Builders of pick-and-place machines buy placement heads ready to bolt to their own gantries, often several in a row. They need a narrow module that lowers, raises and turns one vacuum nozzle, from picking a component to placing it. The host supplies X and Y motion, amplifiers, power, vacuum and a laser alignment sensor. Its rack changes nozzles without an operator, holding each by flats 9 mm apart and pushing upward on the head. A nozzle left down when power fails would be torn off by the coasting gantry.

The head works indoors above open circuit boards, in several shifts. It should sit in the middle of the market on price, and its metalwork must take an earth wire.

| Item | Target or limit |
|---|---|
| Volume | 800 a year |
| Component | up to 20 g, with the gantry at 3 g |
| Lift | at least 45 mm, 350 mm/s; 10 million strokes a year |
| Turn | endless, at least 1,500°/s; nozzle play at most 0.5° each way |
| Contact | nozzle yields at least 1.5 mm, at most 6 N |
| Nozzle change | push of at most 10 N |
| Power failure | nozzle rises unaided to within 5 mm of the top |
| Supply | 24 V DC, 65 W of servo power; vacuum 0.8 bar below room |
| Mass | at most 1.5 kg |
| Envelope, nozzle up, without hose and leads | 370 × 90 × 145 mm |

Fixed interfaces, in mm across and up from the centre of the alignment sensor's hole pattern:

| Interface | Place |
|---|---|
| Sensor | M4, 60 × 29; levelling screws M4, 60 × 45; seat 6 from the mounting face |
| Nozzle | axis central, 31 from the mounting face; raised tip 18 below datum |
| Mounting screws, M4 | (±11, 40), (±8.5, 183.5) |
| Dowels, 3 mm | (11, 46.5), (8.5, 174.5) |
| Vacuum port | (15, 110.5), through the mounting face |

# The design

### What the loads are

The component is light. At 3 g sideways, 20 g pulls with 0.6 N. An 8 mm cup with a 7.4 mm opening holds π/4 × 7.4² × 0.08 = 3.4 N, which is enough even when friction carries the side load, since a coefficient of 0.2 will do. The hard demands are 10 million strokes a year, a nozzle that rises without power, and a narrow body.

### Keeping the turn servo still

The turn servo could ride on the carriage, straight above the nozzle. That adds 116 g to about 280 g of moving parts, and its cable would flex at every stroke. I fix the servo at the top of the head and send the turn through a 6 mm ball spline. The spline shaft is 86 mm long, so at the lower stop it still stands 3 mm above its 21 mm nut. Only the 4 mm vacuum hose moves.

### Lift: screw, belt and servo

An 8 mm ball screw of 8 mm lead runs parallel to the spindle, 31 mm in front of it. A 45 W servo directly on the screw would give 0.064 × 2π × 0.87 / 0.008 = 44 N. Placing a component at the bottom asks 43 N: springs 31.3, drag about 9, nozzle cushion 5.3, less 2.8 of weight. Changing a nozzle there asks about 46 N, because the rack pushes back with 8.7. Direct drive falls short, and a 30 mm servo on that axis would also run 3 mm into the turn servo's cage.

So the servo sits in front of the screw and drives it through a toothed belt, 16 to 24 teeth. This gives 65 N, and 4,500 rpm becomes 3,000 rpm × 8 mm = 400 mm/s. A 100 mm belt sets the centres 29.9 mm apart. The servo slides 0.6 mm each way to tension it.

Two 6 × 17 × 6 angular contact bearings hold the screw at its upper end. The lower end is free. With 136 mm overhanging and a 6.4 mm root, the first bending frequency is about 250 Hz, five times the turning speed. A lower bearing would only add length and alignment.

### Rising without power

A brake would hold the nozzle down, exactly where it must not stay. Two extension springs pull the carriage up instead. Each has 0.8 mm wire, a 7 mm outside diameter and 93 working coils:

- Rate: 81,500 × 0.8⁴ / (8 × 6.2³ × 93) = 0.188 N/mm.
- Both at the top, stretched 11.8 mm: 2 × (4 + 0.188 × 11.8) = 12.4 N.
- Both at the bottom, stretched 61.8 mm: 31.3 N.

Weight is 2.8 N and drag an estimated 9 N, so 0.6 N is spare at the top. Stronger springs would use up servo force and fatigue life. The coil stress at the bottom is 1.18 × 8 × 15.6 × 6.2 / (π × 0.8³) = 568 MPa.

### Guide and stops

The carriage runs on one long block of a 9 mm rail. Rubber stops stand 1.5 mm beyond each end of the 50 mm stroke and meet two lugs of the carriage, so nothing strikes the block's end caps. A stall at the 190 N peak acts 51.5 mm from the stop, which puts 9.8 N m on a block rated for 18.6. An overrun at full speed puts on an estimated 11.

### Turning the nozzle and feeding it air

A flat 20 W servo drives the spindle one to one. Seals, bearings and acceleration ask an estimated 0.016 N m of its 0.038. Its 3,000 rpm is 18,000°/s, so speed is ample and a reducer would only add play.

The nozzle shaft runs in two flanged bearings, one in each plate of the carriage, preloaded by a wave spring. Between them an air joint rides on the shaft on two plain bushes, with a lip seal on each side of the port. A forked stay only keeps it from turning. Bolting the joint to the carriage would make four supports fight over one shaft.

### Changing nozzles, landing softly

Two 2.5 mm balls hold the nozzle's shank. The rack pushes a sprung sleeve up by 2 mm and the balls move out. Long recesses in the shank let the nozzle yield 2 mm against its own spring while the balls still retain it. Two 2 mm pins in a slot carry the turn. With 0.01 mm of play a side at 3 mm radius, that is 0.2° each way.

The sleeve's spring has 0.8 mm wire, a 15.2 mm outside diameter and 3 working coils. Its rate is 81,500 × 0.8⁴ / (8 × 14.4³ × 3) = 0.466 N/mm. On release it is pressed from 16.4 mm to 5.5 and pushes with 5.1 N. The nozzle's spring adds 3.6, so a change takes 8.7 N. With 0.9 mm wire it would take 12 N, 2 more than the rack may push.

The shaft is hardened and ground stainless 420. Its 2 mm air bore runs 104.5 mm from the nozzle's socket to the upper end, so the bar must be gun-drilled first.

### Pieces for 800 heads a year

- **Frame and top bracket:** gravity die cast A356. A frame milled from solid would start as a 3.5 kg block and end near a quarter of a kilogram. Pressure die casting asks for dearer tools than this volume repays. Casting needs draft, and at least 1 mm of stock on the faces that locate something.
- **Slide bracket and servo cage:** slices of extruded 6063-T6, because each has one side profile across its 38 mm width.
- **Small brackets:** 1.5 mm S355, laser cut and bent.
- **Bearing retainers:** flat 3 mm S355, laser cut.
- **Round pieces:** turned from bar.

Servos, screw, spline, guide, bearings, couplings, belt and fittings are bought.

### Leads and hose

Motor, encoder and sensor leads are tied or clipped to fixed parts and end in keyed plugs. The hose runs from the air joint through a grommet on the carriage, then in a rolling half turn of 23 mm radius to an elbow over the vacuum port. An inductive sensor marks the top of the stroke.

### Assembly and service

The top bracket is built on the bench with bearings, spline housing, turn tube and lift servo. Its tube passes through the frame's flange, then the bracket drops onto two dowels and is screwed from behind. Cage and turn servo follow, then carriage, ball screw, air joint and spindle. The screw's lock nut goes on through a 25 mm hole in the flange. Over 15 mm is free above the screw pulley, so both pulleys slide off together to change the belt. Taking off the top bracket means taking the head off the host.

### Check against the brief

| Target | Verdict |
|---|---|
| 800 a year | processes chosen for it |
| 20 g at 3 g | met: 0.6 N sideways / (3.4 N of hold − 0.2 of weight) asks a friction of 0.19; dry rubber gives about 0.5 |
| Lift 45 mm, 350 mm/s | met: 50 mm, 400 mm/s |
| 10 million strokes a year | to be tested; estimated fatigue factor of the spring coils 1.26; lives of spring eyes, seals, belt, hose and rolling parts (1,000 km a year) still to be worked out |
| Turn endless, 1,500°/s | met: no stop, servo good for 18,000°/s |
| Play 0.5° | to be tested; 0.2° nominal, about 0.4° at the end of the slot's tolerance |
| Yield 1.5 mm, 6 N | 2 mm met; force to be tested, estimated 5.3 N |
| Change push 10 N | to be tested; estimated 8.7 N, 5.1 from the sleeve's spring and 3.6 from the nozzle's |
| Rise without power | to be tested; a pair of springs 10% weak should stop 2 mm short |
| 24 V, 65 W, vacuum | 24 V met; servos of 45 + 20 = 65 W, but their amplifiers draw 24 × 3.5 A = 84 W at rated load, so the buyer must say which is limited; cup sized at 0.8 bar |
| 1.5 kg | estimated 1.3 kg, to be weighed |
| 370 × 90 × 145 mm | met: 330 × 76 × 130 mm |
| Fixed interfaces, earth wire | met: raised tip 15.5 + 2.5 = 18 mm below datum, nozzle flats 9 mm apart; M3 earth screw on the cable bracket |
| Above open boards | not shown: the conductive cup's path to earth crosses greased bearings; its resistance must be measured, and so must shed grease and belt dust |
| Middle price | not costed; needs quotes for tools and bought parts before release |

These weak spots stay open:

- The spare spring force at the top is small. Each newton of drag beyond it costs 2.7 mm of rise. If drag measures over 11.5 N, the 5 mm is missed and the springs must be stronger.
- At the bottom of the stroke the hose bows out to about 48 mm from the centre line. The buyer must still confirm that heads in a row leave room for it; if not, the hose needs another path.
- The stops take full speed at rated force, or a stall at peak force. They don't take peak force held through the blow, so the host must trip on following error. For a soft landing without supply, its amplifier must close the lift servo's windings over 10 ohm. The buyer has yet to agree to both.

The sleeve's spring is soft to keep the push within 10 N. Before release a test must show that it still presses the balls home.

design.py (build123d, millimetres) builds the pieces and their assembly, and ends with product, the parts list, where each made piece names the folder of its shop programs. Part 1 of 3:

FILE: design.py
"""Single-nozzle lift and turn head of a pick-and-place machine, long version with wings.

It lies on its back: y runs along the head, the nozzle points to -y, z is the depth from the mounting face.
"""
from functools import cache
from math import atan2, cos, degrees, radians, sin, sqrt, tan

from build123d import *


# Axes
WIDTH = 38
HALF = WIDTH / 2
SPINDLE_Z = 31
SCREW_Z = 62
MOTOR_Z = SCREW_Z + 29.9  # the centres of a 100 mm belt
STROKE = 50
OVERTRAVEL = 1.5  # from each end of the stroke to its stop
LEAD = 8
CUSHION = 2
RELEASE = 2
PLAY = 0.03  # of pilots and slip fits, taken off the pilot or added to the bore
GROUND_PLAY = 0.01  # of ground sliding fits
PRESS, DOWEL_PRESS = 0.01, 0.02  # of bearing and dowel seats, taken off the bore
LEAD_IN = 0.3
CLEAR_M25, CLEAR_M3, CLEAR_M4 = 2.9, 3.4, 4.5
CORE = {2.5: 2.05, 3: 2.5, 4: 3.3, 5: 4.2}
SHORT_TAP, LONG_TAP, END_TAP = (5, 6), (7, 8.5), (4.8, 5.7)  # depth of thread and of hole
DOWEL_D, DOWEL_L, DOWEL_DEPTH = 3, 10, 7

# Castings
STOCK = 1
DRAFT = 1
POCKET_DRAFT = 2
CAST_FILLET = 1.5

# Frame
FRAME_L = 213
WALL = 3.5
FLOOR_Z = 5
RIM_Z = 13.5
PAD_Z = 14
PAD_Y = 118
PAD_X = 11
CHEEK_Y = 171.5
CHEEK_Z = 70
FLANGE_T, FLANGE_Z, FLANGE_R = 4.5, 76, 6
WINDOW_Y, WINDOW_Z, WINDOW_L, WINDOW_H = 188, 41, 22, 40
ACCESS_D, ACCESS_Z = 25, 57
CAGE_PILOT_D = 21
WING_X, WING_SPAN, WING_Y, WING_L, WING_T = 22.5, 76, 15.5, 56, 6
NECK_T = 4.5
WING_HOLES = [(s * 30, WING_Y + t * 14.5) for s in (-1, 1) for t in (-1, 1)]
LEVEL_HOLES = [(x, WING_Y + t * 22.5) for x in sorted({x for x, _ in WING_HOLES}) for t in (-1, 1)]
MOUNT_HOLES = [(-11, 55.5), (11, 55.5), (-8.5, 199), (8.5, 199)]
HOST_DOWELS = [(11, 62), (8.5, 190)]
SPOT_D, SPOT_Z = 8, 3.5  # the guide block passes over the heads of the M4 mounting screws
FOOT_X = 15
FOOT_SCREWS = [(s * FOOT_X, y) for s in (-1, 1) for y in (156, 167)]
FOOT_DOWELS = [(s * FOOT_X, 161.5) for s in (-1, 1)]
FOOT_BORE_D, FOOT_BORE_DEPTH = 6, 3.5
DOWEL_PROUD = 4
INLET, INLET_TURN = (FOOT_X, 126), 30  # M5 vacuum port through the right pad; the host's plate seals round it with an O-ring
CLIP_Y, CLIP_SCREW_Z = WINDOW_Y, 17.5  # the lead clip on the left cheek's sill

# Guide, size 9 with the long block
SEAT_Z = 6
RAIL_W, RAIL_H, RAIL_L, RAIL_Y, RAIL_PITCH = 9, 6.5, 115, 9.5, 20
RAIL_HOLES = [RAIL_Y + 7.5 + k * RAIL_PITCH for k in range(6)]
RAIL_BORE = 3.5
SHOULDER_W, SHOULDER_H = 2.5, 1.5
BLOCK_W, BLOCK_L, BLOCK_Y, BLOCK_Z = 20, 40, 90, SEAT_Z + 10
BLOCK_HOLES = [(s * 7.5, t * 8) for s in (-1, 1) for t in (-1, 1)]
BLOCK_THREAD, BLOCK_SPOT_D, BLOCK_GRIP = 3, 6.5, 3.5  # the block is tapped only 3 deep, so its screws go in 2.5

# Slide bracket
SLIDE_Y, SLIDE_L, PLATE_T, BASE_T = 64, 50.5, 6, 4.5
SLIDE_END = SLIDE_Y + SLIDE_L
LOWER_Z, UPPER_Z, UPPER_R = 47, 77, 2
LEDGE_X, LEDGE_Z = 12.5, 40
NOTCH_W = 10
SKIN = 0.5  # machining stock on the extruded sections
NUT_SEAT_Z = 48
LIP_W, LIP_H = 3, 1
STAY_SCREW_X, SPARE_HOLE_X, HOSE_SCREW_X = -10, 5, 15.5
LUG_X, LUG_Z, LUG_INSET, LUG_GAP = (-12, -5), 8, 2, 0.5  # a lug hangs past each end of the guide block, and meets the stop
LUG_YS = [(LUG_INSET, BLOCK_Y - BLOCK_L / 2 - LUG_GAP - SLIDE_Y), (BLOCK_Y + BLOCK_L / 2 + LUG_GAP - SLIDE_Y, SLIDE_L)]

# End stops
STOP_W, STOP_L, STOP_H, STOP_R, STOP_X, STOP_Z = 7, 8.5, 10, 2, -9, 3
STOP_YS = [SLIDE_Y + LUG_INSET - STROKE - OVERTRAVEL - STOP_L / 2, SLIDE_END + OVERTRAVEL + STOP_L / 2]
ABUTMENT_X, ABUTMENT_L, ABUTMENT_STOCK = -6, 5.5, 1.3  # cast behind each stop

# Lifting springs
SPRING_X, SPRING_Z, SPRING_D = 16.5, 44, 7
SPRING_WIRE, SPRING_COILS, SPRING_TENSION = 0.8, 95, 4  # close-wound, with its initial tension in N
EYE_BORE, CONED_COILS = 3.2, 2  # each end is coned down to a reduced eye, which the post's head keeps on
POST_NECK, POST_H = 2, 6
EYE_OPENING = POST_NECK + 0.1  # each eye is left open, and hooks sideways onto its post's neck
POST_YS = (SLIDE_Y + PLATE_T / 2, 160)
SPRING_L = POST_YS[1] - POST_YS[0] - POST_NECK
SLIDE_TAPS = [(3, (-SPRING_X, PLATE_T / 2, LEDGE_Z)), (3, (SPRING_X, PLATE_T / 2, LEDGE_Z)), (3, (SPARE_HOLE_X, PLATE_T / 2, LOWER_Z)),
              (2.5, (STAY_SCREW_X, PLATE_T / 2, LOWER_Z)), (2.5, (HOSE_SCREW_X, SLIDE_L - PLATE_T / 2, UPPER_Z))]

# Ball screw, 8 x 8
SCREW_D, SCREW_Y, SCREW_END = 8, 24, 192
TIP_D, TIP_L = 6, 4
THREAD_END, COLLAR_D, JOURNAL_D = 146, 9.5, 6
NUT_D, NUT_L, NUT_FLANGE = 22, 23.5, (28, 24, 5.5)
NUT_Y = SLIDE_END - PLATE_T
NUT_BORE = NUT_D + 0.4  # the nut finds its place over a stroke before its screws are tightened
NUT_HOLES = [(s * 11, t * 9) for s in (-1, 1) for t in (-1, 1)]
CAP_D = 10

# Top bracket: its own z runs from the belt side toward the nozzle
BRACKET_Y, BRACKET_T, BRACKET_Z, BRACKET_R = 171, 5.5, 115, 5
MOTOR_PAD, MOTOR_SEAT = 6, 16.5
BOSS_H, BOSS_D, HOUSING_D, FOOT_Z = 19, 25, 30, 26
PROUD = 0.6  # the bearings stand above the face, so that a retainer clamps even a pair that is 0.5 under its width
SCREW_BEARING = (JOURNAL_D, 17, 6)  # 706
SPLINE_BEARING = (15, 24, 5)  # 6802
SPINDLE_BEARING = (8, 14, 4)  # MF148
BEARING_FLANGE_D, BEARING_FLANGE_T = 15.6, 0.8
SPACER_L = 7.5
STACK_Y = BRACKET_Y + PROUD
SCREW_SEAT = 2 * SCREW_BEARING[2] - PROUD
SPLINE_SEAT = 2 * SPLINE_BEARING[2] + SPACER_L - PROUD
SCREW_LIP_D, SPLINE_LIP_D, RECESS_D, RECESS_DEPTH = 14, 21.5, 18, 5
POST_SEAT_X, POST_SEAT_L, POST_SEAT_DEPTH, POST_CUTTER = 12, 5, 11, 8
RETAINER_T, RETAINER_X, RETAINER_RIM, RETAINER_TAP = 3, 10.8, 3.2, (5.5, 6.5)  # each pair of bearings has a retainer of its own
SPLINE_RETAINER_HOLES = [(s * RETAINER_X, SPINDLE_Z + t * RETAINER_X) for s in (-1, 1) for t in (-1, 1)]
SCREW_RETAINER_HOLES = [(s * RETAINER_X, SCREW_Z + t * 10) for s in (-1, 1) for t in (-1, 1)]
RETAINER_HOLES = SPLINE_RETAINER_HOLES + SCREW_RETAINER_HOLES
SLEEVE_L = 3.5

# Lift servo and belt
MOTOR_SQUARE, MOTOR_FLANGE_T, MOTOR_D, MOTOR_L, MOTOR_PILOT_D = 30, 4, 30, 42, 22
ENCODER_D, ENCODER_L = 22, 8
MOTOR_HOLES = [(s * 12.5, t * 12.5) for t in (-1, 1) for s in (-1, 1)]
MOTOR_Y = BRACKET_Y - MOTOR_PAD
BELT_SET = 0.6  # the servo slides so far each way in its slots, to tension the belt
SHAFT_D, SHAFT_FLAT = 5, 2
BELT_PITCH, BELT_W, BELT_T, BELT_Y = 2, 6, 0.6, 180
MOTOR_TEETH, SCREW_TEETH = 16, 24
PULLEY_FACE, PULLEY_FLANGE, PULLEY_HUB = 7, 1, 5
LOCK_Y = STACK_Y + SLEEVE_L
PULLEY_Y = BELT_Y - (PULLEY_FACE - BELT_W) / 2 - PULLEY_FLANGE
PULLEY_L = PULLEY_FACE + 2 * PULLEY_FLANGE + PULLEY_HUB
MOTOR_PULLEY_Y = PULLEY_Y + PULLEY_FACE + 2 * PULLEY_FLANGE
MOTOR_EXIT, ENCODER_EXIT = (MOTOR_D / 2 + 1, -7), (ENCODER_D / 2 + 1, -MOTOR_L - ENCODER_L / 2)  # of the leads: from the servo's axis, and from its face

# Cable bracket
SHEET_T = 1.5  # of all bent pieces
DECK_Z, DECK_Y, DECK_RIGHT, SIDE_TAB_Y = 127, 139.5, 12, 155.5
LEG_Y, LEG_X, LEG_Z = 162, 9, 108.2
LEG_HOLES = [(s * 13.5, 112) for s in (-1, 1)]
LEG_PAD = BRACKET_Y - LEG_Y
TAB_W, TAB_END, EARTH_Y = 9, 171, 167
TIE_Y, TIE_XS, TIE_HOLE = 145, (-13.5, -4.5, 4.5), 3.2

# Spindle: places along y
CHUCK_Y, CHUCK_D = 11, 10
SHANK_D, SHANK_END, SOCKET_END = 6, 22.5, 25
KEY_D, KEY_L, KEY_Y, KEY_R = 2, 3, 19.3, 4.8  # two pins in line, across the balls, carry the turn into the nozzle's slot
PIN_SEAT = KEY_D + 0.02
KEY_SEAT = KEY_D + 0.1  # the bond line lets a gauge centre the key pins on the ground socket
BALL_D, BALL_Y = 2.5, 16.5
BALL_R = (CHUCK_D - BALL_D) / 2
BALL_HOLE_D, BALL_HOLE_DEPTH = BALL_D + 0.1, 2  # the drill's point leaves lips that keep the ball when the nozzle is out
RING_Y, RING_WIRE = 11.9, 0.8
SEAT_Y, SEAT_T, SEAT_D = 22.5, 1.2, 16
FLARE_D, FLARE_Y, NECK_D, NECK_Y, NECK_END, STEP_D = 11.5, 24.5, 4.5, 28, 57, 6
SPINDLE_D, SPINDLE_COLLAR_D = SPINDLE_BEARING[0] - GROUND_PLAY, 10  # slides in both bearings
SPINDLE_BORE = 2  # the blank is gun-drilled from end to end, and a pin plugs the upper one
COLLAR_Y, WAVE_Y = SLIDE_Y - BEARING_FLANGE_T, SLIDE_END + BEARING_FLANGE_T
WAVE_SPRING = (8.2, 10.4, 1.5)  # bore, outside and fitted height; preloads the spindle bearings with 20 N
SPINDLE_NUT_Y, SPINDLE_NUT_L, SPINDLE_NUT_D, SPINDLE_NUT_AF = WAVE_Y + WAVE_SPRING[2], 5.5, 12, 10
SEAL_LEAD_D, SEAL_LEAD_L = 7.2, 1.1  # 20 degree ramps lead the seals over the nut's shoulder and the cross hole
SPINDLE_THREAD_D, SPINDLE_PITCH, HOUSING_PITCH = 6, 0.75, 1
THREAD_RELIEF_D, THREAD_RELIEF_W = 4.9, 1.3
STUB_Y, SPINDLE_END, STUB_FLAT_L, CENTRE = 122.5, 129.5, 6, 0.4

# Chuck sleeve
CHUCK_SLEEVE_D, CHUCK_SLEEVE_L, CHUCK_SPRING_Y = 17, SEAT_Y - CHUCK_Y - RELEASE, 15
SLEEVE_WAIST_D, SLEEVE_NECK_D = 15.5, 13
SLEEVE_BORE, RELIEF_D, RELIEF_W, CAM_ANGLE = CHUCK_D + 0.05, 11.4, 2, 30  # a cone presses the balls home as the sleeve returns
CAM_END = BALL_Y - CHUCK_Y - 0.4
RELIEF_END = CAM_END - (RELIEF_D - SLEEVE_BORE) / 2 / tan(radians(CAM_ANGLE))
RING_STOP = RING_Y + RING_WIRE / 2 - CHUCK_Y

# Nozzle
NOZZLE_Y, NOZZLE_BORE = -0.5, 2
NOZZLE_L, NOZZLE_FACE = SHANK_END - NOZZLE_Y, CHUCK_Y - CUSHION - NOZZLE_Y
BARB_D, BARB_L, STEM_D, STEM_END = 4.2, 1.5, 3.4, 4
NOZZLE_FLANGE_D, NOZZLE_FLANGE_END, NOZZLE_AF = 11, STEM_END + 1.5, 9  # the changer's rack holds it by the flats, in line with the key pins
GRIP_D, GRIP_L, SPRING_GUIDE_D = 7.7, 0.8, 7.2  # the grip holds the cushion spring by its end coil
RECESS_CUTTER, RECESS_TOP = 3, BALL_Y - NOZZLE_Y - 0.15
SLOT_PLAY = 0.01  # a side: 0.2 degrees each way at a radius of 3
SLOT_W, SLOT_END = KEY_D + 2 * SLOT_PLAY, KEY_Y - CUSHION - 0.3 - NOZZLE_Y
CROWN_H, FUNNEL_ANGLE, ROOF_ANGLE, RIDGE_W = 2.4, 60, 40, 0.4  # ramps turn a nozzle that comes in askew until its slot meets the pins
CUP_D, CUP_L, CUP_BODY_D = 8, 2, 6.5  # holds 3 N at -80 kPa, and passes 6 N mm where the heaviest component asks 1
TOOL_Y = NOZZLE_Y - CUP_L  # stays beyond the frame's end even at the upper stop

# Springs: outside diameter, wire, fitted length
LIFTING_SPRING = (SPRING_D, SPRING_WIRE, SPRING_L)
CHUCK_SPRING = (15.2, 0.8, SEAT_Y - CHUCK_SPRING_Y)  # 3 working coils, 16.4 long when free: 4.1 N at rest, 5.1 on release
CUSHION_SPRING_Y = NOZZLE_Y + NOZZLE_FLANGE_END
CUSHION_SPRING = (8.7, 0.6, CHUCK_Y - CUSHION_SPRING_Y)

# Air joint: it rides on the spindle on two bushes, and the stay's fork only keeps it from turning
JOINT_Y, JOINT_L, JOINT_D, JOINT_NECK_D, JOINT_NECK_L = 71.5, 20.5, 20, 13, 1.5
JOINT_END = JOINT_Y + JOINT_L
PORT_Y, PORT_LEAN, PORT_SEAT = 81.5, 27, 9
BUSH_BORE, BUSH_D, BUSH_DEPTH, BUSH_FLANGE_D, BUSH_FLANGE_T = SPINDLE_BEARING[0] + PLAY, 10, 3, 12, 1
BUSH_OVERSIZE = 0.04  # the bushes have the sizes of ISO 3547 and come oversize: a 10 H7 seat closes their bore to 8 E10
SEAL_YS, SEAL_GROOVE_D, SEAL_GROOVE_W, SEAL_W, SEAL_LIP = (PORT_Y - 4.75, PORT_Y + 4.75), 11, 2.5, 2.2, 0.2
CHANNEL_D, CHANNEL_W, CROSS_D, CROSS_LAND = 10.5, 5, 1.9, 2.6
JOINT_BORE = 8.4
JOINT_GROOVES = [(SEAL_GROOVE_D, y - JOINT_Y, SEAL_GROOVE_W) for y in SEAL_YS] + [(CHANNEL_D, PORT_Y - JOINT_Y, CHANNEL_W)]
JOINT_SCREW_R, JOINT_FLOAT = 7.9, 0.5
JOINT_SCREW = (-JOINT_SCREW_R * sin(radians(PORT_LEAN)), -JOINT_SCREW_R * cos(radians(PORT_LEAN)))
TORQUE_PIN_D, TORQUE_PIN_L, FORK_W = 3.5, BUSH_FLANGE_T + SHEET_T + 2 * JOINT_FLOAT, 3.8
PORT_SPOT_D = 9
FITTING_L = 12
STAY_X, STAY_FOOT_X = (-11.7, -4.8), -13
STAY_Y = JOINT_END + TORQUE_PIN_L - JOINT_FLOAT

# Hose bracket
HOSE_D, HOSE_X, HOSE_Z, GROMMET_HOLE = 4, 22, 69, 5.5
HOSE_PLATE_X, HOSE_LEG_X, HOSE_PLATE_Y = (7.5, 20), (14.5, 26.5), 103
ELBOW_D, ELBOW_H, ELBOW_L = 8, 9.5, 14
LOOP_X, LOOP_Y = 24.5, 164  # the hose's half turn, which rolls 26 mm toward the nozzle as the carriage goes down

# Ball spline and turn tube
COUPLING_Y, COUPLING_D, COUPLING_L = 123, 18, 20
SPLINE_D, SPLINE_Y, SPLINE_L, SPLINE_NUT_D, SPLINE_NUT_L = 6, 136.5, 86, 12, 21
SPLINE_FLAT = 2.6
HOUSING_Y, HEAD_D, HOUSING_END, HEAD_SCREW = 147, 17.8, 184, 3.5
HEAD_AF, HEAD_FLAT_L = 16, 4.5  # held by these flats while its nut is tightened
HOUSING_NUT_D, HOUSING_NUT_L, HOUSING_NUT_AF = 20, 9.5, 18
TUBE_D, TUBE_BORE, TUBE_DEPTH, TUBE_FIT_D, TUBE_FIT_L, TUBE_PRESS = 10, 7, 53.5, 9, 11, 0.03
TUBE_Y, TUBE_STEP, TUBE_END = HOUSING_END - TUBE_FIT_L, 273, 279
HOUSING_L, HEAD_L = HOUSING_END - HOUSING_Y, BRACKET_Y - SPLINE_SEAT - HOUSING_Y
HOUSING_THREAD = (STACK_Y - HOUSING_Y, HOUSING_L - 2)
HOUSING_WAIST = 7.5
TUBE_L, TUBE_FLAT_L = TUBE_END - TUBE_Y, 5.5
VENT_D, VENT_Y = 2, FRAME_L + 2  # the room behind the spline shaft breathes through the tube's wall, inside the cage's foot
TURN_COUPLING_Y, TURN_COUPLING_D, TURN_COUPLING_L = 273.5, 14, 18
SET_INSET, SLIT_ZONE = 2.5, 7  # the shafts end in the couplings' hubs, short of the slits

# Servo cage, adapter and turn servo
CAGE_L, CAGE_FOOT_T, CAGE_END_T = 73, 5, 7
CAGE_FLOOR, CAGE_BAR = 8, 4
CAGE_END = FRAME_L + CAGE_L
CAGE_R, CAGE_SLOT_R, GUTTER_W, GUTTER_DEPTH = 3, 4.5, 17, 5
CAGE_HOLES = [(s * 12, t * 6) for s in (-1, 1) for t in (-1, 1)]
CAGE_BORE, PILOT_H, KEY_HOLE_D = 14, 2, 4
ADAPTER_T, ADAPTER_FLANGE_T, ADAPTER_NECK_D, ADAPTER_PILOT_D, SINK_D = 8, 4, 36, 20, 6.8
ADAPTER_HOLES = [(s * 15.5, t * 15.5) for s in (-1, 1) for t in (-1, 1)]
SERVO_Y, SERVO_D, SERVO_BASE, SERVO_L, SERVO_PILOT_D, SERVO_PCD = CAGE_END + ADAPTER_T, 38, 3, 23, 16, 30
SERVO_HOLES = [(SERVO_PCD / 2 * cos(radians(a)), SERVO_PCD / 2 * sin(radians(a))) for a in (0, 90, 180, 270)]
BOOT_X, BOOT_UP, BOOT_END = 19.5, 9, 11
COVER_Z = (SPINDLE_Z + HALF + 0.5, 78)
COVER_HOLES = [(s * 12.5, 70) for s in (-1, 1)]

# Home sensor
SENSOR_X, SENSOR_Y, SENSOR_SIZE, SENSOR_HOLE = -15, 120, (7.4, 23, 8), 14
FLAG_W, FLAG_L, FLAG_Z = 7, 12, PAD_Z + SENSOR_SIZE[2] + 1
FLAG_HOLES = [(SENSOR_X, z) for z in (30.5, 36)]

# Lead clip and the tie on the cage
CLIP_W, CLIP_T, CLIP_BORE, CLIP_RISE = 8, 1, 7.4, 8
CAGE_TIE_Y, CAGE_TIE_BORE = 250, 5.6

# The plugs at the leads' ends lie beside the head; their sockets are on the host's head board
TURN_PLUG, MOTOR_PLUG, ENCODER_PLUG, SENSOR_PLUG = (-32, 62, 8), (56, 92, 2), (-34, 232, 1.5), (-22, 232, 1.5)
TURN_PLUG_WAY, MOTOR_PLUG_WAY = (0.6, -0.8, 0), (0.8, -0.6, 0)

LOW = (Align.CENTER, Align.CENTER, Align.MIN)
HIGH = (Align.CENTER, Align.CENTER, Align.MAX)
UP, DOWN, RIGHT, LEFT, TOP, TIP = (0, 0, 1), (0, 0, -1), (1, 0, 0), (-1, 0, 0), (0, 1, 0), (0, -1, 0)


def slope(angle):
    return tan(radians(angle))


def span(x0, x1, y0, y1, radius=0):
    """A rectangle between its edges, as a sketch."""
    with BuildSketch() as sketch:
        with Locations(((x0 + x1) / 2, (y0 + y1) / 2)):
            RectangleRounded(x1 - x0, y1 - y0, radius) if radius else Rectangle(x1 - x0, y1 - y0)
    return sketch.sketch


def outline(corners):
    """A closed outline through (x, y) or (x, y, radius), as a face."""
    with BuildSketch() as sketch:
        Polygon(*[c[:2] for c in corners], align=None)
        for x, y, radius in (c for c in corners if len(c) > 2):
            fillet(sketch.vertices().sort_by_distance((x, y, 0))[0], radius)
    face = sketch.face()
    return face if face.normal_at().Z > 0 else -face


def turned(profile):
    """A body of revolution about z through (diameter, z)."""
    with BuildPart() as part:
        revolve(Plane.XZ * outline([(d / 2, *rest) for d, *rest in profile]), Axis.Z)
    return part.part


def bush(bore, outside, length, edge=LEAD_IN):
    """The profile of a plain ring with broken edges."""
    return [(bore, edge), (bore + 2 * edge, 0), (outside - 2 * edge, 0), (outside, edge),
            (outside, length - edge), (outside - 2 * edge, length), (bore + 2 * edge, length), (bore, length - edge)]


def drilled(d, depth):
    """A blind hole down from z = 0, with the drill's point."""
    return turned([(0, 0), (d, 0), (d, -depth), (0, -depth - d / 2 / slope(59))])


def tapped(d, thread, depth):
    """A blind tapped hole down from z = 0."""
    return turned([(0, 0), (d, 0), (d, -thread), (CORE[d], -thread), (CORE[d], -depth), (0, -depth - CORE[d] / 2 / slope(59))])


def bore(d, depth, lead=LEAD_IN):
    """A flat-bottomed seat down from z = 0, with its lead-in."""
    return turned([(0, 0), (d + 2 * lead, 0), (d, -lead), (d, -depth), (0, -depth)])


def facing(point, way):
    """A place whose z points that way."""
    return Location(Plane(point, x_dir=(0, 1, 0) if abs(way[0]) > 0.9 else Vector(1, 0, 0) - Vector(way) * way[0], z_dir=way))


def cast_pocket(half, y0, y1, top, draft, radius=3):
    with BuildPart() as pocket:
        extrude(Plane.XY.offset(top) * span(-half, half, y0, y1, radius), FLOOR_Z - top, taper=draft)
        fillet(pocket.faces().sort_by(Axis.Z)[0].edges(), CAST_FILLET)
    return pocket.part


def cheek_window(side):
    """What a side core takes out of a cheek."""
    plane = Plane((side * HALF, WINDOW_Y, WINDOW_Z), x_dir=(0, 1, 0), z_dir=(-side, 0, 0))
    with BuildPart() as window:
        extrude(plane * span(-WINDOW_L / 2, WINDOW_L / 2, -WINDOW_H / 2, WINDOW_H / 2, 4), WALL + 2, taper=POCKET_DRAFT)
    return window.part


@cache
def frame_casting():
    back, spread = Plane.XY.offset(-STOCK), (RIM_Z + STOCK) * slope(DRAFT)
    end = FRAME_L + STOCK + (FLANGE_Z - RIM_Z) * slope(DRAFT)
    inner, far = HALF - WALL + 0.3, FRAME_L - FLANGE_T - 0.2
    with BuildPart() as tower:
        extrude(Plane.YZ * outline([(CHEEK_Y, RIM_Z), (end, RIM_Z), (FRAME_L + STOCK, FLANGE_Z), (FRAME_L - FLANGE_T, FLANGE_Z),
                                    (FRAME_L - FLANGE_T - (FLANGE_Z - CHEEK_Z) * slope(DRAFT), CHEEK_Z),
                                    (CHEEK_Y + (CHEEK_Z - RIM_Z) * slope(DRAFT), CHEEK_Z, 2)]), HALF, both=True)
        extrude(Plane.XZ * outline([(-HALF, 0), (HALF, 0), (HALF, FLANGE_Z, FLANGE_R), (-HALF, FLANGE_Z, FLANGE_R)]), -2 * FRAME_L, mode=Mode.INTERSECT)
    with BuildPart() as casting:
        extrude(back * span(-HALF - spread, HALF + spread, -spread, end + spread), RIM_Z + STOCK, taper=DRAFT)
        add(tower.part)
        extrude(Plane.XY.offset(RIM_Z) * span(-HALF, HALF, PAD_Y, BRACKET_Y - SKIN), PAD_Z + STOCK - RIM_Z, taper=DRAFT)
        extrude(back * span(-WING_X - 1, WING_X + 1, 0.5, WING_Y + WING_L / 2 - 2), NECK_T + STOCK, taper=POCKET_DRAFT)
        for x0, x1 in ((-WING_SPAN / 2, -WING_X), (WING_X, WING_SPAN / 2)):
            extrude(back * span(x0, x1, WING_Y - WING_L / 2, WING_Y + WING_L / 2, 1.5), WING_T + 2 * STOCK, taper=DRAFT)
        fillet([e for e in casting.edges() if abs(e.center().Z - NECK_T) < 0.01 and e.length > WING_L / 2], CAST_FILLET)
        add(cast_pocket(inner, WALL, PAD_Y - 0.5, RIM_Z, POCKET_DRAFT), mode=Mode.SUBTRACT)
        add(cast_pocket(PAD_X, PAD_Y - 10, CHEEK_Y + 10, PAD_Z + STOCK, POCKET_DRAFT), mode=Mode.SUBTRACT)
        add(cast_pocket(inner, CHEEK_Y - 0.8, far, CHEEK_Z + 1, DRAFT), mode=Mode.SUBTRACT)
        extrude(Plane.XY.offset(CHEEK_Z + 1) * span(-inner, inner, CHEEK_Y - 1.8, CHEEK_Y + 10), RIM_Z - CHEEK_Z - 1, taper=DRAFT, mode=Mode.SUBTRACT)
        extrude(Plane.XY.offset(FLOOR_Z) * span(-RAIL_W / 2, RAIL_W / 2 + SHOULDER_W, RAIL_Y - 1, RAIL_Y + RAIL_L + 1, 1),
                SEAT_Z + SHOULDER_H - FLOOR_Z, taper=POCKET_DRAFT)
        fillet(casting.faces().filter_by(Plane.XY).filter_by_position(Axis.Z, FLOOR_Z - 0.1, FLOOR_Z + 0.1).sort_by(SortBy.AREA)[-1].inner_wires()[0].edges(), CAST_FILLET)
        for y, way in zip(STOP_YS, (-1, 1)):
            face = y + way * STOP_L / 2
            extrude(Plane.XY.offset(FLOOR_Z) * span(1 - HALF, ABUTMENT_X, *sorted((face - way * ABUTMENT_STOCK, face + way * ABUTMENT_L)), CAST_FILLET),
                    RIM_Z - FLOOR_Z, taper=POCKET_DRAFT)
        root = STOP_YS[0] - STOP_L / 2 + ABUTMENT_STOCK
        extrude(Plane.YZ.offset(ABUTMENT_X - CAST_FILLET) * outline([(root - 1, FLOOR_Z - 1), (root + 2, FLOOR_Z - 1), (root + 2, FLOOR_Z), (root, FLOOR_Z, CAST_FILLET),
                                                                     (root - 0.1, FLOOR_Z + 2), (root - 1, FLOOR_Z + 2)]), HALF + ABUTMENT_X - 2.5, dir=(-1, 0, 0))
        add([cheek_window(side) for side in (-1, 1)], mode=Mode.SUBTRACT)
    return casting.part


def make_frame():
    with BuildPart() as frame:
        add(frame_casting())
        split(bisect_by=Plane.XY)
        split(bisect_by=Plane.XZ.offset(-FRAME_L))
        extrude(Plane.XY.offset(PAD_Z) * span(-HALF, HALF, PAD_Y - 1, BRACKET_Y), STOCK, mode=Mode.SUBTRACT)
        for x0, x1 in ((-WING_SPAN, 1 - WING_X), (WING_X - 1, WING_SPAN)):
            extrude(Plane.XY.offset(WING_T) * span(x0, x1, -WING_L, WING_L), STOCK, mode=Mode.SUBTRACT)
        extrude(Plane.XY.offset(SEAT_Z) * span(-RAIL_W / 2 - 1, RAIL_W / 2, RAIL_Y - 2, RAIL_Y + RAIL_L + 2), SHOULDER_H, mode=Mode.SUBTRACT)
        for y in STOP_YS:
            extrude(Pos(STOP_X, y, STOP_Z) * span(-STOP_W / 2, STOP_W / 2, -STOP_L / 2, STOP_L / 2, STOP_R), RIM_Z, mode=Mode.SUBTRACT)
        for d, spots in ((4, WING_HOLES + LEVEL_HOLES), (CLEAR_M4, MOUNT_HOLES), (DOWEL_D, HOST_DOWELS), (DOWEL_D - DOWEL_PRESS, FOOT_DOWELS),
                         (3, [(0, y) for y in RAIL_HOLES] + [(SENSOR_X, SENSOR_Y + SENSOR_HOLE)]), (CLEAR_M3, FOOT_SCREWS), (5, [INLET])):
            with Locations(*spots):
                Cylinder(d / 2, PAD_Z, align=LOW, mode=Mode.SUBTRACT)
        with Locations(*[(x, y, SPOT_Z) for x, y in MOUNT_HOLES]):
            Cylinder(SPOT_D / 2, PAD_Z, align=LOW, mode=Mode.SUBTRACT)
        with Locations(*FOOT_SCREWS):
            Cylinder(FOOT_BORE_D / 2, FOOT_BORE_DEPTH, align=LOW, mode=Mode.SUBTRACT)
        for d, spots in ((ACCESS_D, [(0, ACCESS_Z)]), (3, COVER_HOLES + [(x, SPINDLE_Z + z) for x, z in CAGE_HOLES])):
            with Locations(*[facing((x, FRAME_L, z), (0, 1, 0)) for x, z in spots]):
                Cylinder(d / 2, FLANGE_T + 3, align=HIGH, mode=Mode.SUBTRACT)
        add(facing((0, FRAME_L, SPINDLE_Z), (0, 1, 0)) * bore(CAGE_PILOT_D, FLANGE_T + 3), mode=Mode.SUBTRACT)
        with Locations(facing((-HALF, CLIP_Y, CLIP_SCREW_Z), LEFT)):
            Cylinder(1.5, WALL + 2, align=HIGH, mode=Mode.SUBTRACT)
    return frame.part


@cache
def bracket_casting():
    """x as in the head, y its depth, z from the belt side toward the nozzle."""
    back, root = Plane.XY.offset(-STOCK), Plane.XY.offset(BRACKET_T)
    rise, spread = BOSS_H + STOCK - BRACKET_T, (BOSS_H - BRACKET_T) * slope(POCKET_DRAFT)
    bottom = PAD_Z - 1.5 * STOCK
    with BuildPart() as casting:
        extrude(back * outline([(-HALF, bottom), (HALF, bottom), (HALF, BRACKET_Z, BRACKET_R), (-HALF, BRACKET_Z, BRACKET_R)]), BRACKET_T + STOCK, taper=DRAFT)
        inset = (BRACKET_T + STOCK) * slope(DRAFT)
        extrude(root * outline([(inset - HALF, bottom + inset), (HALF - inset, bottom + inset), (HALF - inset, FOOT_Z, 2), (inset - HALF, FOOT_Z, 2)]), rise, taper=DRAFT)
        boss = BOSS_D / 2 + spread
        extrude(root * outline([(-boss, FOOT_Z - 2), (boss, FOOT_Z - 2), (boss, SCREW_Z + boss, boss - 0.5), (-boss, SCREW_Z + boss, boss - 0.5)]), rise, taper=POCKET_DRAFT)
        with Locations((0, SPINDLE_Z, BRACKET_T)):
            Cone(HOUSING_D / 2 + spread, HOUSING_D / 2 + spread - rise * slope(POCKET_DRAFT), rise, align=LOW)
        fillet([e for e in casting.edges() if abs(e.center().Z - BRACKET_T) < 0.01 and abs(e.center().X) < HOUSING_D / 2 + 1 and FOOT_Z + 0.5 < e.center().Y < MOTOR_Z], CAST_FILLET)
        extrude(root * span(-MOTOR_SEAT, MOTOR_SEAT, MOTOR_Z - MOTOR_SQUARE / 2, LEG_Z + 3, 3), MOTOR_PAD + STOCK - BRACKET_T, taper=POCKET_DRAFT)
        extrude(root * span(-MOTOR_SEAT - 1, MOTOR_SEAT + 1, LEG_Z - STOCK, BRACKET_Z - 0.3, 3.5), LEG_PAD + STOCK - BRACKET_T, taper=POCKET_DRAFT)
        extrude(Plane.YZ * outline([(LEG_Z - STOCK - 2, MOTOR_PAD), (LEG_Z, MOTOR_PAD), (LEG_Z, LEG_PAD), (LEG_Z - STOCK + 0.1, LEG_PAD),
                                    (LEG_Z - STOCK, MOTOR_PAD + STOCK, CAST_FILLET), (LEG_Z - STOCK - 2, MOTOR_PAD + STOCK)]), MOTOR_SEAT - 2.5, both=True)
        for d, z in ((SPLINE_LIP_D, SPINDLE_Z), (SCREW_LIP_D, SCREW_Z), (MOTOR_PILOT_D, MOTOR_Z)):
            with Locations((0, z, -STOCK)):
                Cone(d / 2 - 2 * STOCK, d / 2 - 2 * STOCK + (BOSS_H + 2 * STOCK) * slope(POCKET_DRAFT), BOSS_H + 2 * STOCK, align=LOW, mode=Mode.SUBTRACT)
    return casting.part


def make_top_bracket():
    with BuildPart() as bracket:
        add(bracket_casting())
        extrude(span(-WIDTH, WIDTH, PAD_Z, BRACKET_Z), BOSS_H, mode=Mode.INTERSECT)
        extrude(Plane.XY.offset(MOTOR_PAD) * span(-HALF, HALF, MOTOR_Z - MOTOR_SQUARE / 2, LEG_Z), LEG_PAD, mode=Mode.SUBTRACT)
        extrude(Plane.XY.offset(LEG_PAD) * span(-HALF, HALF, LEG_Z, BRACKET_Z), STOCK, mode=Mode.SUBTRACT)
        for d, depth, lip, z in ((SPLINE_BEARING[1], SPLINE_SEAT, SPLINE_LIP_D, SPINDLE_Z), (SCREW_BEARING[1], SCREW_SEAT, SCREW_LIP_D, SCREW_Z)):
            add(facing((0, z, 0), (0, 0, -1)) * bore(d - PRESS, depth), mode=Mode.SUBTRACT)
            with Locations((0, z)):
                Cylinder(lip / 2, BOSS_H, align=LOW, mode=Mode.SUBTRACT)
        add(Pos(0, SCREW_Z, BOSS_H) * bore(RECESS_D, RECESS_DEPTH), mode=Mode.SUBTRACT)
        with BuildSketch():
            with Locations((0, MOTOR_Z)):
                SlotCenterToCenter(2 * BELT_SET, MOTOR_PILOT_D, rotation=90)
                with Locations(*MOTOR_HOLES):
                    SlotCenterToCenter(2 * BELT_SET, CLEAR_M3, rotation=90)
        extrude(amount=MOTOR_PAD, mode=Mode.SUBTRACT)
        with Locations(*LEG_HOLES, *[h for h in RETAINER_HOLES if h[1] > SCREW_Z]):
            Cylinder(1.5, LEG_PAD, align=LOW, mode=Mode.SUBTRACT)
        add([facing((x, z, 0), (0, 0, -1)) * tapped(3, *RETAINER_TAP) for x, z in RETAINER_HOLES if z < SCREW_Z], mode=Mode.SUBTRACT)
        add([facing((x, PAD_Z, BRACKET_Y - y), (0, -1, 0)) * tapped(3, *LONG_TAP) for x, y in FOOT_SCREWS], mode=Mode.SUBTRACT)
        add([facing((x, PAD_Z, BRACKET_Y - y), (0, -1, 0)) * drilled(DOWEL_D + PLAY, DOWEL_DEPTH) for x, y in FOOT_DOWELS], mode=Mode.SUBTRACT)
        for side in (-1, 1):
            with BuildSketch(Plane.XY.offset(BOSS_H)):
                with Locations((side * (POST_SEAT_X + POST_CUTTER / 2), SPRING_Z)):
                    SlotCenterToCenter(POST_SEAT_L, POST_CUTTER, rotation=90)
            extrude(amount=-POST_SEAT_DEPTH, mode=Mode.SUBTRACT)
            add(facing((side * POST_SEAT_X, SPRING_Z, BRACKET_Y - POST_YS[1]), (side, 0, 0)) * tapped(3, *SHORT_TAP), mode=Mode.SUBTRACT)
    return bracket.part


def slide_section():
    """The extruded section, in y from the lower end and z from the head's back."""
    floor, inner, under = BLOCK_Z + BASE_T, SLIDE_L - PLATE_T - SKIN, BLOCK_Z - LIP_H
    (y0, y1), (y2, _) = LUG_YS
    return [(-SKIN, under), (y0, under), (y0, LUG_Z), (y1 + SKIN, LUG_Z), (y1 + SKIN, under), (y2 - SKIN, under), (y2 - SKIN, LUG_Z), (SLIDE_L + SKIN, LUG_Z),
            (SLIDE_L + SKIN, UPPER_Z), (inner, UPPER_Z), (inner, floor, 1.5), (PLATE_T, floor, 1.5), (PLATE_T, LOWER_Z), (-SKIN, LOWER_Z)]


def make_slide_bracket():
    end = Plane.XZ.offset(-SLIDE_L)
    with BuildPart() as slide:
        extrude(Plane.YZ * outline(slide_section()), HALF, both=True)
        extrude(Plane.XZ * outline([(-HALF, BLOCK_Z), (BLOCK_W / 2, BLOCK_Z), (BLOCK_W / 2, BLOCK_Z - LIP_H), (BLOCK_W / 2 + LIP_W, BLOCK_Z - LIP_H),
                                    (BLOCK_W / 2 + LIP_W, BLOCK_Z), (HALF, BLOCK_Z), (HALF, UPPER_Z, UPPER_R), (-HALF, UPPER_Z, 2 * UPPER_R)]), -SLIDE_L, mode=Mode.INTERSECT)
        for ys in LUG_YS:
            extrude(Plane.XY.offset(LUG_Z) * span(*LUG_X, *ys), BLOCK_Z - LUG_Z)
        extrude(end.offset(PLATE_T) * span(-HALF, HALF, NUT_SEAT_Z, UPPER_Z), SKIN, mode=Mode.SUBTRACT)
        for x0, x1 in ((-WIDTH, -LEDGE_X), (LEDGE_X, WIDTH)):
            extrude(Plane.XZ * span(x0, x1, LEDGE_Z, UPPER_Z), -PLATE_T, mode=Mode.SUBTRACT)
        with BuildSketch(end):
            with Locations((-HALF, SPRING_Z), (HALF, SPRING_Z)):
                SlotCenterToCenter(2 * (HALF - SPRING_X), NOTCH_W)
        extrude(amount=PLATE_T + SKIN, mode=Mode.SUBTRACT)
        for y, way in ((0, -1), (SLIDE_L, 1)):
            add(facing((0, y, SPINDLE_Z), (0, way, 0)) * bore(SPINDLE_BEARING[1] - PRESS, PLATE_T + SKIN), mode=Mode.SUBTRACT)
        add(facing((0, SLIDE_L - PLATE_T, SCREW_Z), (0, -1, 0)) * bore(NUT_BORE, PLATE_T), mode=Mode.SUBTRACT)
        with Locations(*[facing((x, SLIDE_L, SCREW_Z + z), (0, 1, 0)) for x, z in NUT_HOLES]):
            Cylinder(1.5, PLATE_T, align=HIGH, mode=Mode.SUBTRACT)
        with Locations(*[(x, BLOCK_Y - SLIDE_Y + y, BLOCK_Z) for x, y in BLOCK_HOLES]):
            Cylinder(CLEAR_M3 / 2, BASE_T, align=LOW, mode=Mode.SUBTRACT)
            with Locations((0, 0, BLOCK_GRIP)):
                Cylinder(BLOCK_SPOT_D / 2, BASE_T, align=LOW, mode=Mode.SUBTRACT)
        with Locations(*[facing((x, SLIDE_L, z), TOP) for x, z in FLAG_HOLES]):
            Cylinder(1.25, PLATE_T + SKIN, align=HIGH, mode=Mode.SUBTRACT)
        add([Pos(*spot) * tapped(d, *SHORT_TAP) for d, spot in SLIDE_TAPS], mode=Mode.SUBTRACT)
    return slide.part


def cage_section():
    """The extruded section, in y from the foot and z from the spindle: outline and window."""
    y0, y1, z0, z1 = CAGE_FOOT_T, CAGE_L - CAGE_END_T, CAGE_FLOOR - HALF, HALF - CAGE_BAR
    return ([(-PILOT_H, -HALF), (CAGE_L + SKIN, -HALF), (CAGE_L + SKIN, HALF), (-PILOT_H, HALF)],
            [(y0, z0, 2), (y1, z0, 2), (y1, z1, 2), (y0, z1, 2)])


def make_servo_cage():
    y0, y1 = CAGE_FOOT_T, CAGE_L - CAGE_END_T
    pilot = CAGE_PILOT_D - PLAY
    with BuildPart() as cage:
        extrude(Plane.XZ * span(-HALF, HALF, -HALF, HALF), -y1)
        extrude(Plane.XZ.offset(-y1) * span(-HALF, HALF, -HALF, HALF, CAGE_R), -CAGE_END_T)
        add(facing((0, 0, 0), (0, -1, 0)) * turned([(0, 0), (pilot, 0), (pilot, PILOT_H - LEAD_IN), (pilot - 2 * LEAD_IN, PILOT_H), (0, PILOT_H)]))
        extrude(Plane.YZ * outline(cage_section()[1]), HALF, both=True, mode=Mode.SUBTRACT)
        extrude(span(WALL - HALF, HALF - WALL, y0, y1, CAGE_SLOT_R), HALF, mode=Mode.SUBTRACT)
        extrude(span(-GUTTER_W / 2, GUTTER_W / 2, y0, y1, CAGE_SLOT_R), CAGE_FLOOR - HALF - GUTTER_DEPTH, mode=Mode.SUBTRACT)
        with Locations(facing((0, -PILOT_H, 0), (0, 1, 0))):
            Cylinder(CAGE_BORE / 2, PILOT_H + y0, align=LOW, mode=Mode.SUBTRACT)
            with Locations(*CAGE_HOLES):
                Cylinder(CLEAR_M3 / 2, PILOT_H + y0, align=LOW, mode=Mode.SUBTRACT)
        with Locations(facing((0, CAGE_L, 0), (0, 1, 0))):
            add(bore(ADAPTER_PILOT_D, CAGE_END_T), mode=Mode.SUBTRACT)
            with Locations(*CAGE_HOLES):
                Cylinder(KEY_HOLE_D / 2, CAGE_END_T, align=HIGH, mode=Mode.SUBTRACT)
            with Locations(*ADAPTER_HOLES):
                add(tapped(3, *END_TAP), mode=Mode.SUBTRACT)
    return cage.part


def make_servo_adapter():
    pilot = ADAPTER_PILOT_D - PLAY
    with BuildPart() as adapter:
        extrude(span(-HALF, HALF, -HALF, HALF, CAGE_R), ADAPTER_FLANGE_T)
        Cylinder(ADAPTER_NECK_D / 2, ADAPTER_T, align=LOW)
        add(turned([(0, 0), (pilot, 0), (pilot, LEAD_IN - PILOT_H), (pilot - 2 * LEAD_IN, -PILOT_H), (0, -PILOT_H)]))
        add(Pos(0, 0, ADAPTER_T) * bore(SERVO_PILOT_D, ADAPTER_T + PILOT_H), mode=Mode.SUBTRACT)
        with Locations(*ADAPTER_HOLES):
            Cylinder(CLEAR_M3 / 2, ADAPTER_T, align=LOW, mode=Mode.SUBTRACT)
        with Locations(*[facing((x, y, 0), (0, 0, -1)) for x, y in SERVO_HOLES]):
            CounterSinkHole(CLEAR_M3 / 2, SINK_D / 2, ADAPTER_T, 90)
    return adapter.part


def fold(x0, x1, t):
    """A quarter bend with an inside radius of t: from a sheet whose top is z = 0, down into a leg whose outside is y = 0."""
    with BuildPart() as bend:
        with BuildSketch(Plane.YZ.offset(x0)):
            with Locations((-2 * t, -2 * t)):
                Circle(2 * t)
                Circle(t, mode=Mode.SUBTRACT)
                Rectangle(2 * t, 2 * t, align=(Align.MIN, Align.MIN), mode=Mode.INTERSECT)
        extrude(amount=x1 - x0)
    return bend.part


def deck_face():
    """The cable bracket's top; y = 0 is the outside of its legs."""
    root, front, tab, notch = -2 * SHEET_T, DECK_Y - LEG_Y, TAB_W / 2, -3 * SHEET_T
    return outline([(-HALF, front, 2), (DECK_RIGHT, front, 2), (DECK_RIGHT, SIDE_TAB_Y - LEG_Y, 1.5), (HALF, SIDE_TAB_Y - LEG_Y, 1.5), (HALF, root),
                    (LEG_X, root), (LEG_X, notch, 1.4), (tab, notch, 1.4), (tab, TAB_END - LEG_Y, 2), (-tab, TAB_END - LEG_Y, 2), (-tab, notch, 1.4),
                    (-LEG_X, notch, 1.4), (-LEG_X, root), (-HALF, root)])


def deck_leg_face(side):
    """One leg of the cable bracket, in x and z."""
    top, end = -2 * SHEET_T, LEG_Z - DECK_Z
    with BuildSketch() as leg:
        add(outline([(side * LEG_X, top), (side * LEG_X, end, 2), (side * HALF, end, 2), (side * HALF, top)]))
        with Locations((side * LEG_HOLES[-1][0], LEG_HOLES[-1][1] - DECK_Z)):
            Circle(CLEAR_M3 / 2, mode=Mode.SUBTRACT)
    return leg.face()


def make_cable_bracket():
    with BuildPart() as bracket:
        extrude(deck_face(), -SHEET_T)
        for side in (-1, 1):
            add(fold(*sorted((side * LEG_X, side * HALF)), SHEET_T))
            extrude(Plane.XZ * deck_leg_face(side), SHEET_T, dir=(0, -1, 0))
        with Locations(*[(x, TIE_Y - LEG_Y) for x in TIE_XS]):
            Hole(TIE_HOLE / 2, SHEET_T)
        with Locations((0, EARTH_Y - LEG_Y)):
            Hole(CLEAR_M3 / 2, SHEET_T)
    return bracket.part


def stay_faces():
    """Top and leg of the joint stay; y = 0 is the outside of the leg."""
    (x0, x1), root = STAY_X, -2 * SHEET_T
    start, drop = SLIDE_Y - STAY_Y, SPINDLE_Z - LOWER_Z - SHEET_T
    foot, half, throat = start + PLATE_T, FORK_W / 2, -JOINT_SCREW_R - JOINT_FLOAT - FORK_W / 2
    with BuildSketch() as top:
        add(outline([(STAY_FOOT_X, start, 1), (x1, start, 1), (x1, root), (x0, root), (x0, foot + 3), (STAY_FOOT_X, foot)]))
        with Locations((STAY_SCREW_X, start + PLATE_T / 2)):
            Circle(CLEAR_M25 / 2, mode=Mode.SUBTRACT)
    with BuildSketch() as leg:
        add(outline([(x0, drop - 2 * half, 1), (x1, drop - 2 * half, 0.5), (x1, drop - half, 0.5), (throat, drop - half, 1.5), (throat, drop + half, 1.5), (x1, drop + half, 0.5),
                     (x1, root), (x0, root)]))
    return top.face(), leg.face()

def make_joint_stay():
    top, leg = stay_faces()
    with BuildPart() as stay:
        extrude(top, -SHEET_T)
        add(fold(*STAY_X, SHEET_T))
        extrude(Plane.XZ * leg, SHEET_T, dir=(0, -1, 0))
    return stay.part


def hose_bracket_faces():
    """Top and leg of the hose bracket, turned half round: y = 0 is the outside of the leg, x is the head's -x."""
    (x0, x1), (l0, l1), root = HOSE_PLATE_X, HOSE_LEG_X, -2 * SHEET_T
    back, drop = HOSE_PLATE_Y - SLIDE_END, HOSE_Z - UPPER_Z - SHEET_T
    with BuildSketch() as top:
        add(outline([(-x0, back, 0.5), (-x0, root - 1, 0.5), (-l0, root - 1), (-l0, root), (-x1, root), (-x1, back, 1)]))
        with Locations((-HOSE_SCREW_X, back + PLATE_T / 2)):
            Circle(CLEAR_M25 / 2, mode=Mode.SUBTRACT)
    with BuildSketch() as leg:
        add(outline([(-l0, root), (-l0, drop - 4.5, 1), (-l1, drop - 4.5, 2), (-l1, root - 1.5, 1.5), (-x1, root - 1.5), (-x1, root)]))
        with Locations((-HOSE_X, drop)):
            Circle(GROMMET_HOLE / 2, mode=Mode.SUBTRACT)
    return top.face(), leg.face()


def make_hose_bracket():
    top, leg = hose_bracket_faces()
    with BuildPart() as bracket:
        extrude(top, -SHEET_T)
        add(fold(-HOSE_PLATE_X[1], -HOSE_LEG_X[0], SHEET_T))
        extrude(Plane.XZ * leg, SHEET_T, dir=(0, -1, 0))
    return bracket.part


def flag_faces():
    """Blade and leg of the sensor flag, upside down: y = 0 is the face that lies on the carriage."""
    half, root, end = FLAG_W / 2, -2 * SHEET_T, FLAG_Z - FLAG_HOLES[-1][1] - 3.2
    with BuildSketch() as leg:
        add(outline([(-half, end, 1), (half, end, 1), (half, root), (-half, root)]))
        with Locations(*[(0, FLAG_Z - z) for _, z in FLAG_HOLES]):
            Circle(CLEAR_M25 / 2, mode=Mode.SUBTRACT)
    return outline([(-half, -FLAG_L, 1), (half, -FLAG_L, 1), (half, root), (-half, root)]), leg.face()


def make_sensor_flag():
    blade, leg = flag_faces()
    with BuildPart() as flag:
        extrude(blade, -SHEET_T)
        add(fold(-FLAG_W / 2, FLAG_W / 2, SHEET_T))
        extrude(Plane.XZ * leg, SHEET_T, dir=(0, -1, 0))
    return flag.part


def make_flange_cover():
    with BuildPart() as cover:
        extrude(span(-HALF, HALF, *COVER_Z, 1), SHEET_T)
        with Locations(*COVER_HOLES):
            Hole(CLEAR_M3 / 2)
    return cover.part


def retainer(holes, axis_z, lip):
    (x0, z0), (x1, z1) = holes[0], holes[-1]
    with BuildPart() as plate:
        extrude(span(x0 - RETAINER_RIM, x1 + RETAINER_RIM, z0 - RETAINER_RIM, z1 + RETAINER_RIM, 3), RETAINER_T)
        for d, spots in ((CLEAR_M3, holes), (lip, [(0, axis_z)])):
            with Locations(*spots):
                Hole(d / 2)
    return plate.part


def make_bearing_retainer():
    return retainer(SPLINE_RETAINER_HOLES, SPINDLE_Z, SPLINE_LIP_D)


def make_screw_retainer():
    return retainer(SCREW_RETAINER_HOLES, SCREW_Z, SCREW_LIP_D)


def make_end_stop():
    with BuildPart() as stop:  # 90 Shore A
        extrude(span(-STOP_W / 2, STOP_W / 2, -STOP_L / 2, STOP_L / 2, STOP_R), STOP_H)
    return stop.part


def shifted(profile, y):
    return [(d, z - y, *rest) for d, z, *rest in profile]


# Turned pieces: (diameter, z), from the end that points to the nozzle.
SHAFT_NOSE = shifted([(CHUCK_D - 0.6, CHUCK_Y), (CHUCK_D - PLAY, CHUCK_Y + LEAD_IN), (CHUCK_D - PLAY, SEAT_Y + SEAT_T), (FLARE_D, SEAT_Y + SEAT_T), (FLARE_D, FLARE_Y)], CHUCK_Y)
SHAFT_NECK = shifted([(NECK_D, NECK_Y, 6), (NECK_D, NECK_END, 3), (STEP_D, NECK_END + 1.5), (STEP_D, COLLAR_Y - 3.5, 2), (SPINDLE_COLLAR_D, COLLAR_Y - 1)], CHUCK_Y)
SHAFT_TOP = shifted([(SPINDLE_COLLAR_D, COLLAR_Y), (SPINDLE_D, COLLAR_Y), (SPINDLE_D, SPINDLE_NUT_Y - SEAL_LEAD_L), (SEAL_LEAD_D, SPINDLE_NUT_Y), (SPINDLE_THREAD_D, SPINDLE_NUT_Y),
                     (SPINDLE_THREAD_D, STUB_Y - 0.5), (SHAFT_D - PLAY, STUB_Y), (SHAFT_D - PLAY, SPINDLE_END - LEAD_IN), (SHAFT_D - PLAY - 2 * LEAD_IN, SPINDLE_END)], CHUCK_Y)
SHAFT_WAIST = shifted([(SPINDLE_D, PORT_Y + CROSS_LAND / 2 + SEAL_LEAD_L), (SEAL_LEAD_D, PORT_Y + CROSS_LAND / 2),
                       (SEAL_LEAD_D, PORT_Y - CROSS_LAND / 2), (SPINDLE_D, PORT_Y - CROSS_LAND / 2 - SEAL_LEAD_L)], CHUCK_Y)
SHAFT_SOCKET = shifted([(0, SOCKET_END), (SHANK_D, SOCKET_END), (SHANK_D, CHUCK_Y + LEAD_IN), (SHANK_D + 2 * LEAD_IN, CHUCK_Y)], CHUCK_Y)


def make_nozzle_shaft():
    length = SPINDLE_END - CHUCK_Y
    with BuildPart() as shaft:
        add(turned(SHAFT_NOSE + SHAFT_NECK + SHAFT_TOP + [(0, length)] + SHAFT_SOCKET))
        add(turned([(CHUCK_D, SHAFT_WAIST[0][1]), *SHAFT_WAIST, (CHUCK_D, SHAFT_WAIST[-1][1])]), mode=Mode.SUBTRACT)
        for d, y, width in ((CHUCK_D - RING_WIRE, RING_Y - RING_WIRE / 2, RING_WIRE), (THREAD_RELIEF_D, SPINDLE_NUT_Y, THREAD_RELIEF_W)):
            add(Pos(0, 0, y - CHUCK_Y) * turned([(d, 0), (CHUCK_D, 0), (CHUCK_D, width), (d, width)]), mode=Mode.SUBTRACT)
        Cylinder(SPINDLE_BORE / 2, length, align=LOW, mode=Mode.SUBTRACT)
        add(Pos(0, 0, length) * bore(PIN_SEAT, KEY_L + 1, CENTRE), mode=Mode.SUBTRACT)
        add([facing((s * CHUCK_D / 2, 0, BALL_Y - CHUCK_Y), (s, 0, 0)) * drilled(BALL_HOLE_D, BALL_HOLE_DEPTH) for s in (-1, 1)], mode=Mode.SUBTRACT)
        for d, y in ((KEY_SEAT, KEY_Y), (CROSS_D, PORT_Y)):
            with Locations((0, 0, y - CHUCK_Y)):
                Cylinder(d / 2, 2 * CHUCK_D, rotation=(90, 0, 0), mode=Mode.SUBTRACT)
        extrude(Plane.YZ.offset(SHAFT_FLAT) * span(-SHAFT_D, SHAFT_D, length - STUB_FLAT_L, length), 1, mode=Mode.SUBTRACT)
    return shaft.part


SLEEVE_OUTSIDE = [(CHUCK_SLEEVE_D - 0.6, 0), (CHUCK_SLEEVE_D, LEAD_IN), (CHUCK_SLEEVE_D, 2), (SLEEVE_WAIST_D, 3.6), (SLEEVE_WAIST_D, CHUCK_SPRING_Y - CHUCK_Y),
                  (SLEEVE_NECK_D, CHUCK_SPRING_Y - CHUCK_Y), (SLEEVE_NECK_D, CHUCK_SLEEVE_L - LEAD_IN), (SLEEVE_NECK_D - 0.6, CHUCK_SLEEVE_L)]


def make_chuck_sleeve():
    with BuildPart() as sleeve:  # the changer's rack pushes on its lower face; its bore guides over 8 mm
        add(turned(SLEEVE_OUTSIDE + [(SLEEVE_BORE + 0.6, CHUCK_SLEEVE_L), (SLEEVE_BORE, CHUCK_SLEEVE_L - LEAD_IN), (SLEEVE_BORE, CAM_END), (RELIEF_D, RELIEF_END),
                                     (RELIEF_D, RELIEF_END - RELIEF_W), (SLEEVE_BORE, RELIEF_END - RELIEF_W), (SLEEVE_BORE, RING_STOP), (RELIEF_D, RING_STOP), (RELIEF_D, 0)]))
    return sleeve.part


NOZZLE_TIP = [(BARB_D - 1, 0), (BARB_D, 0.7), (BARB_D, BARB_L), (STEM_D, BARB_L), (STEM_D, STEM_END), (NOZZLE_FLANGE_D, STEM_END)]
NOZZLE_BODY = [(NOZZLE_FLANGE_D, NOZZLE_FLANGE_END), (GRIP_D, NOZZLE_FLANGE_END), (GRIP_D, NOZZLE_FLANGE_END + GRIP_L), (SPRING_GUIDE_D, NOZZLE_FLANGE_END + GRIP_L + LEAD_IN),
               (SPRING_GUIDE_D, NOZZLE_FACE)]
NOZZLE_SHANK = [(SHANK_D - GROUND_PLAY, NOZZLE_FACE), (SHANK_D - GROUND_PLAY, NOZZLE_L - 0.5), (SHANK_D - GROUND_PLAY - 1, NOZZLE_L)]


def make_nozzle():
    """The balls' recesses lie on its x, the key slot along its y."""
    mouth, half = NOZZLE_L - CROWN_H, SLOT_W / 2
    funnel, eaves = half + CROWN_H / slope(FUNNEL_ANGLE), NOZZLE_L - (SHANK_D - RIDGE_W / 2) * slope(ROOF_ANGLE)
    with BuildPart() as nozzle:
        add(turned(NOZZLE_TIP + NOZZLE_BODY + NOZZLE_SHANK + [(NOZZLE_BORE, NOZZLE_L), (NOZZLE_BORE, 0)]))
        Box(NOZZLE_AF, 2 * NOZZLE_FLANGE_D, NOZZLE_L, align=LOW, mode=Mode.INTERSECT)
        with BuildPart(mode=Mode.PRIVATE) as recess:
            with BuildSketch(Plane.XZ):
                SlotCenterToCenter(CUSHION, RECESS_CUTTER, rotation=90)
                split(bisect_by=Plane.YZ)
            revolve(axis=Axis.Z)
        with Locations(*[(s * (BALL_R - BALL_D / 2 - 0.05 + RECESS_CUTTER / 2), 0, RECESS_TOP - CUSHION / 2) for s in (-1, 1)]):
            add(recess.part, mode=Mode.SUBTRACT)
        with BuildSketch(Plane.XZ):
            add(outline([(-funnel, NOZZLE_L), (-half, mouth), (-half, SLOT_END), (half, SLOT_END), (half, mouth), (funnel, NOZZLE_L)]))
            with Locations((0, SLOT_END)):
                Circle(half)
        extrude(amount=SHANK_D, both=True, mode=Mode.SUBTRACT)
        for s in (-1, 1):
            extrude(Plane.YZ * outline([(s * RIDGE_W / 2, NOZZLE_L), (s * SHANK_D, NOZZLE_L), (s * SHANK_D, eaves)]), SHANK_D, both=True, mode=Mode.SUBTRACT)
    return nozzle.part


JOINT_OUTSIDE = [(JOINT_NECK_D - 0.6, 0), (JOINT_NECK_D, LEAD_IN), (JOINT_NECK_D, JOINT_NECK_L), (JOINT_D - 1, JOINT_NECK_L), (JOINT_D, JOINT_NECK_L + 0.5),
                 (JOINT_D, JOINT_L - 0.5), (JOINT_D - 1, JOINT_L)]
BUSH_SEAT = (BUSH_D, BUSH_DEPTH + 0.2)


def make_air_joint():
    """Its port points along its own x."""
    with BuildPart() as joint:
        add(turned(JOINT_OUTSIDE + [(JOINT_BORE, JOINT_L), (JOINT_BORE, 0)]))
        add([facing((0, 0, z), way) * bore(*BUSH_SEAT) for z, way in ((0, DOWN), (JOINT_L, UP))], mode=Mode.SUBTRACT)
        for d, z, width in JOINT_GROOVES:
            with Locations((0, 0, z)):
                Cylinder(d / 2, width, mode=Mode.SUBTRACT)
        with Locations(facing((PORT_SEAT, 0, PORT_Y - JOINT_Y), (1, 0, 0))):
            Cylinder(PORT_SPOT_D / 2, 2, align=LOW, mode=Mode.SUBTRACT)
            Cylinder(2.5, PORT_SEAT - 2, align=HIGH, mode=Mode.SUBTRACT)
        add(Pos(*JOINT_SCREW, JOINT_L) * tapped(2.5, *SHORT_TAP), mode=Mode.SUBTRACT)
    return joint.part


def lock_nut_profile(thread, nose, outside, nose_l, length):
    return [(thread, 0), (nose, 0), (nose, nose_l), (outside - 0.6, nose_l), (outside, nose_l + LEAD_IN), (outside, length - LEAD_IN), (outside - 0.6, length), (thread, length)]


SPINDLE_NUT = lock_nut_profile(SPINDLE_THREAD_D, SPINDLE_NUT_AF - 0.2, SPINDLE_NUT_D, 2.5, SPINDLE_NUT_L)
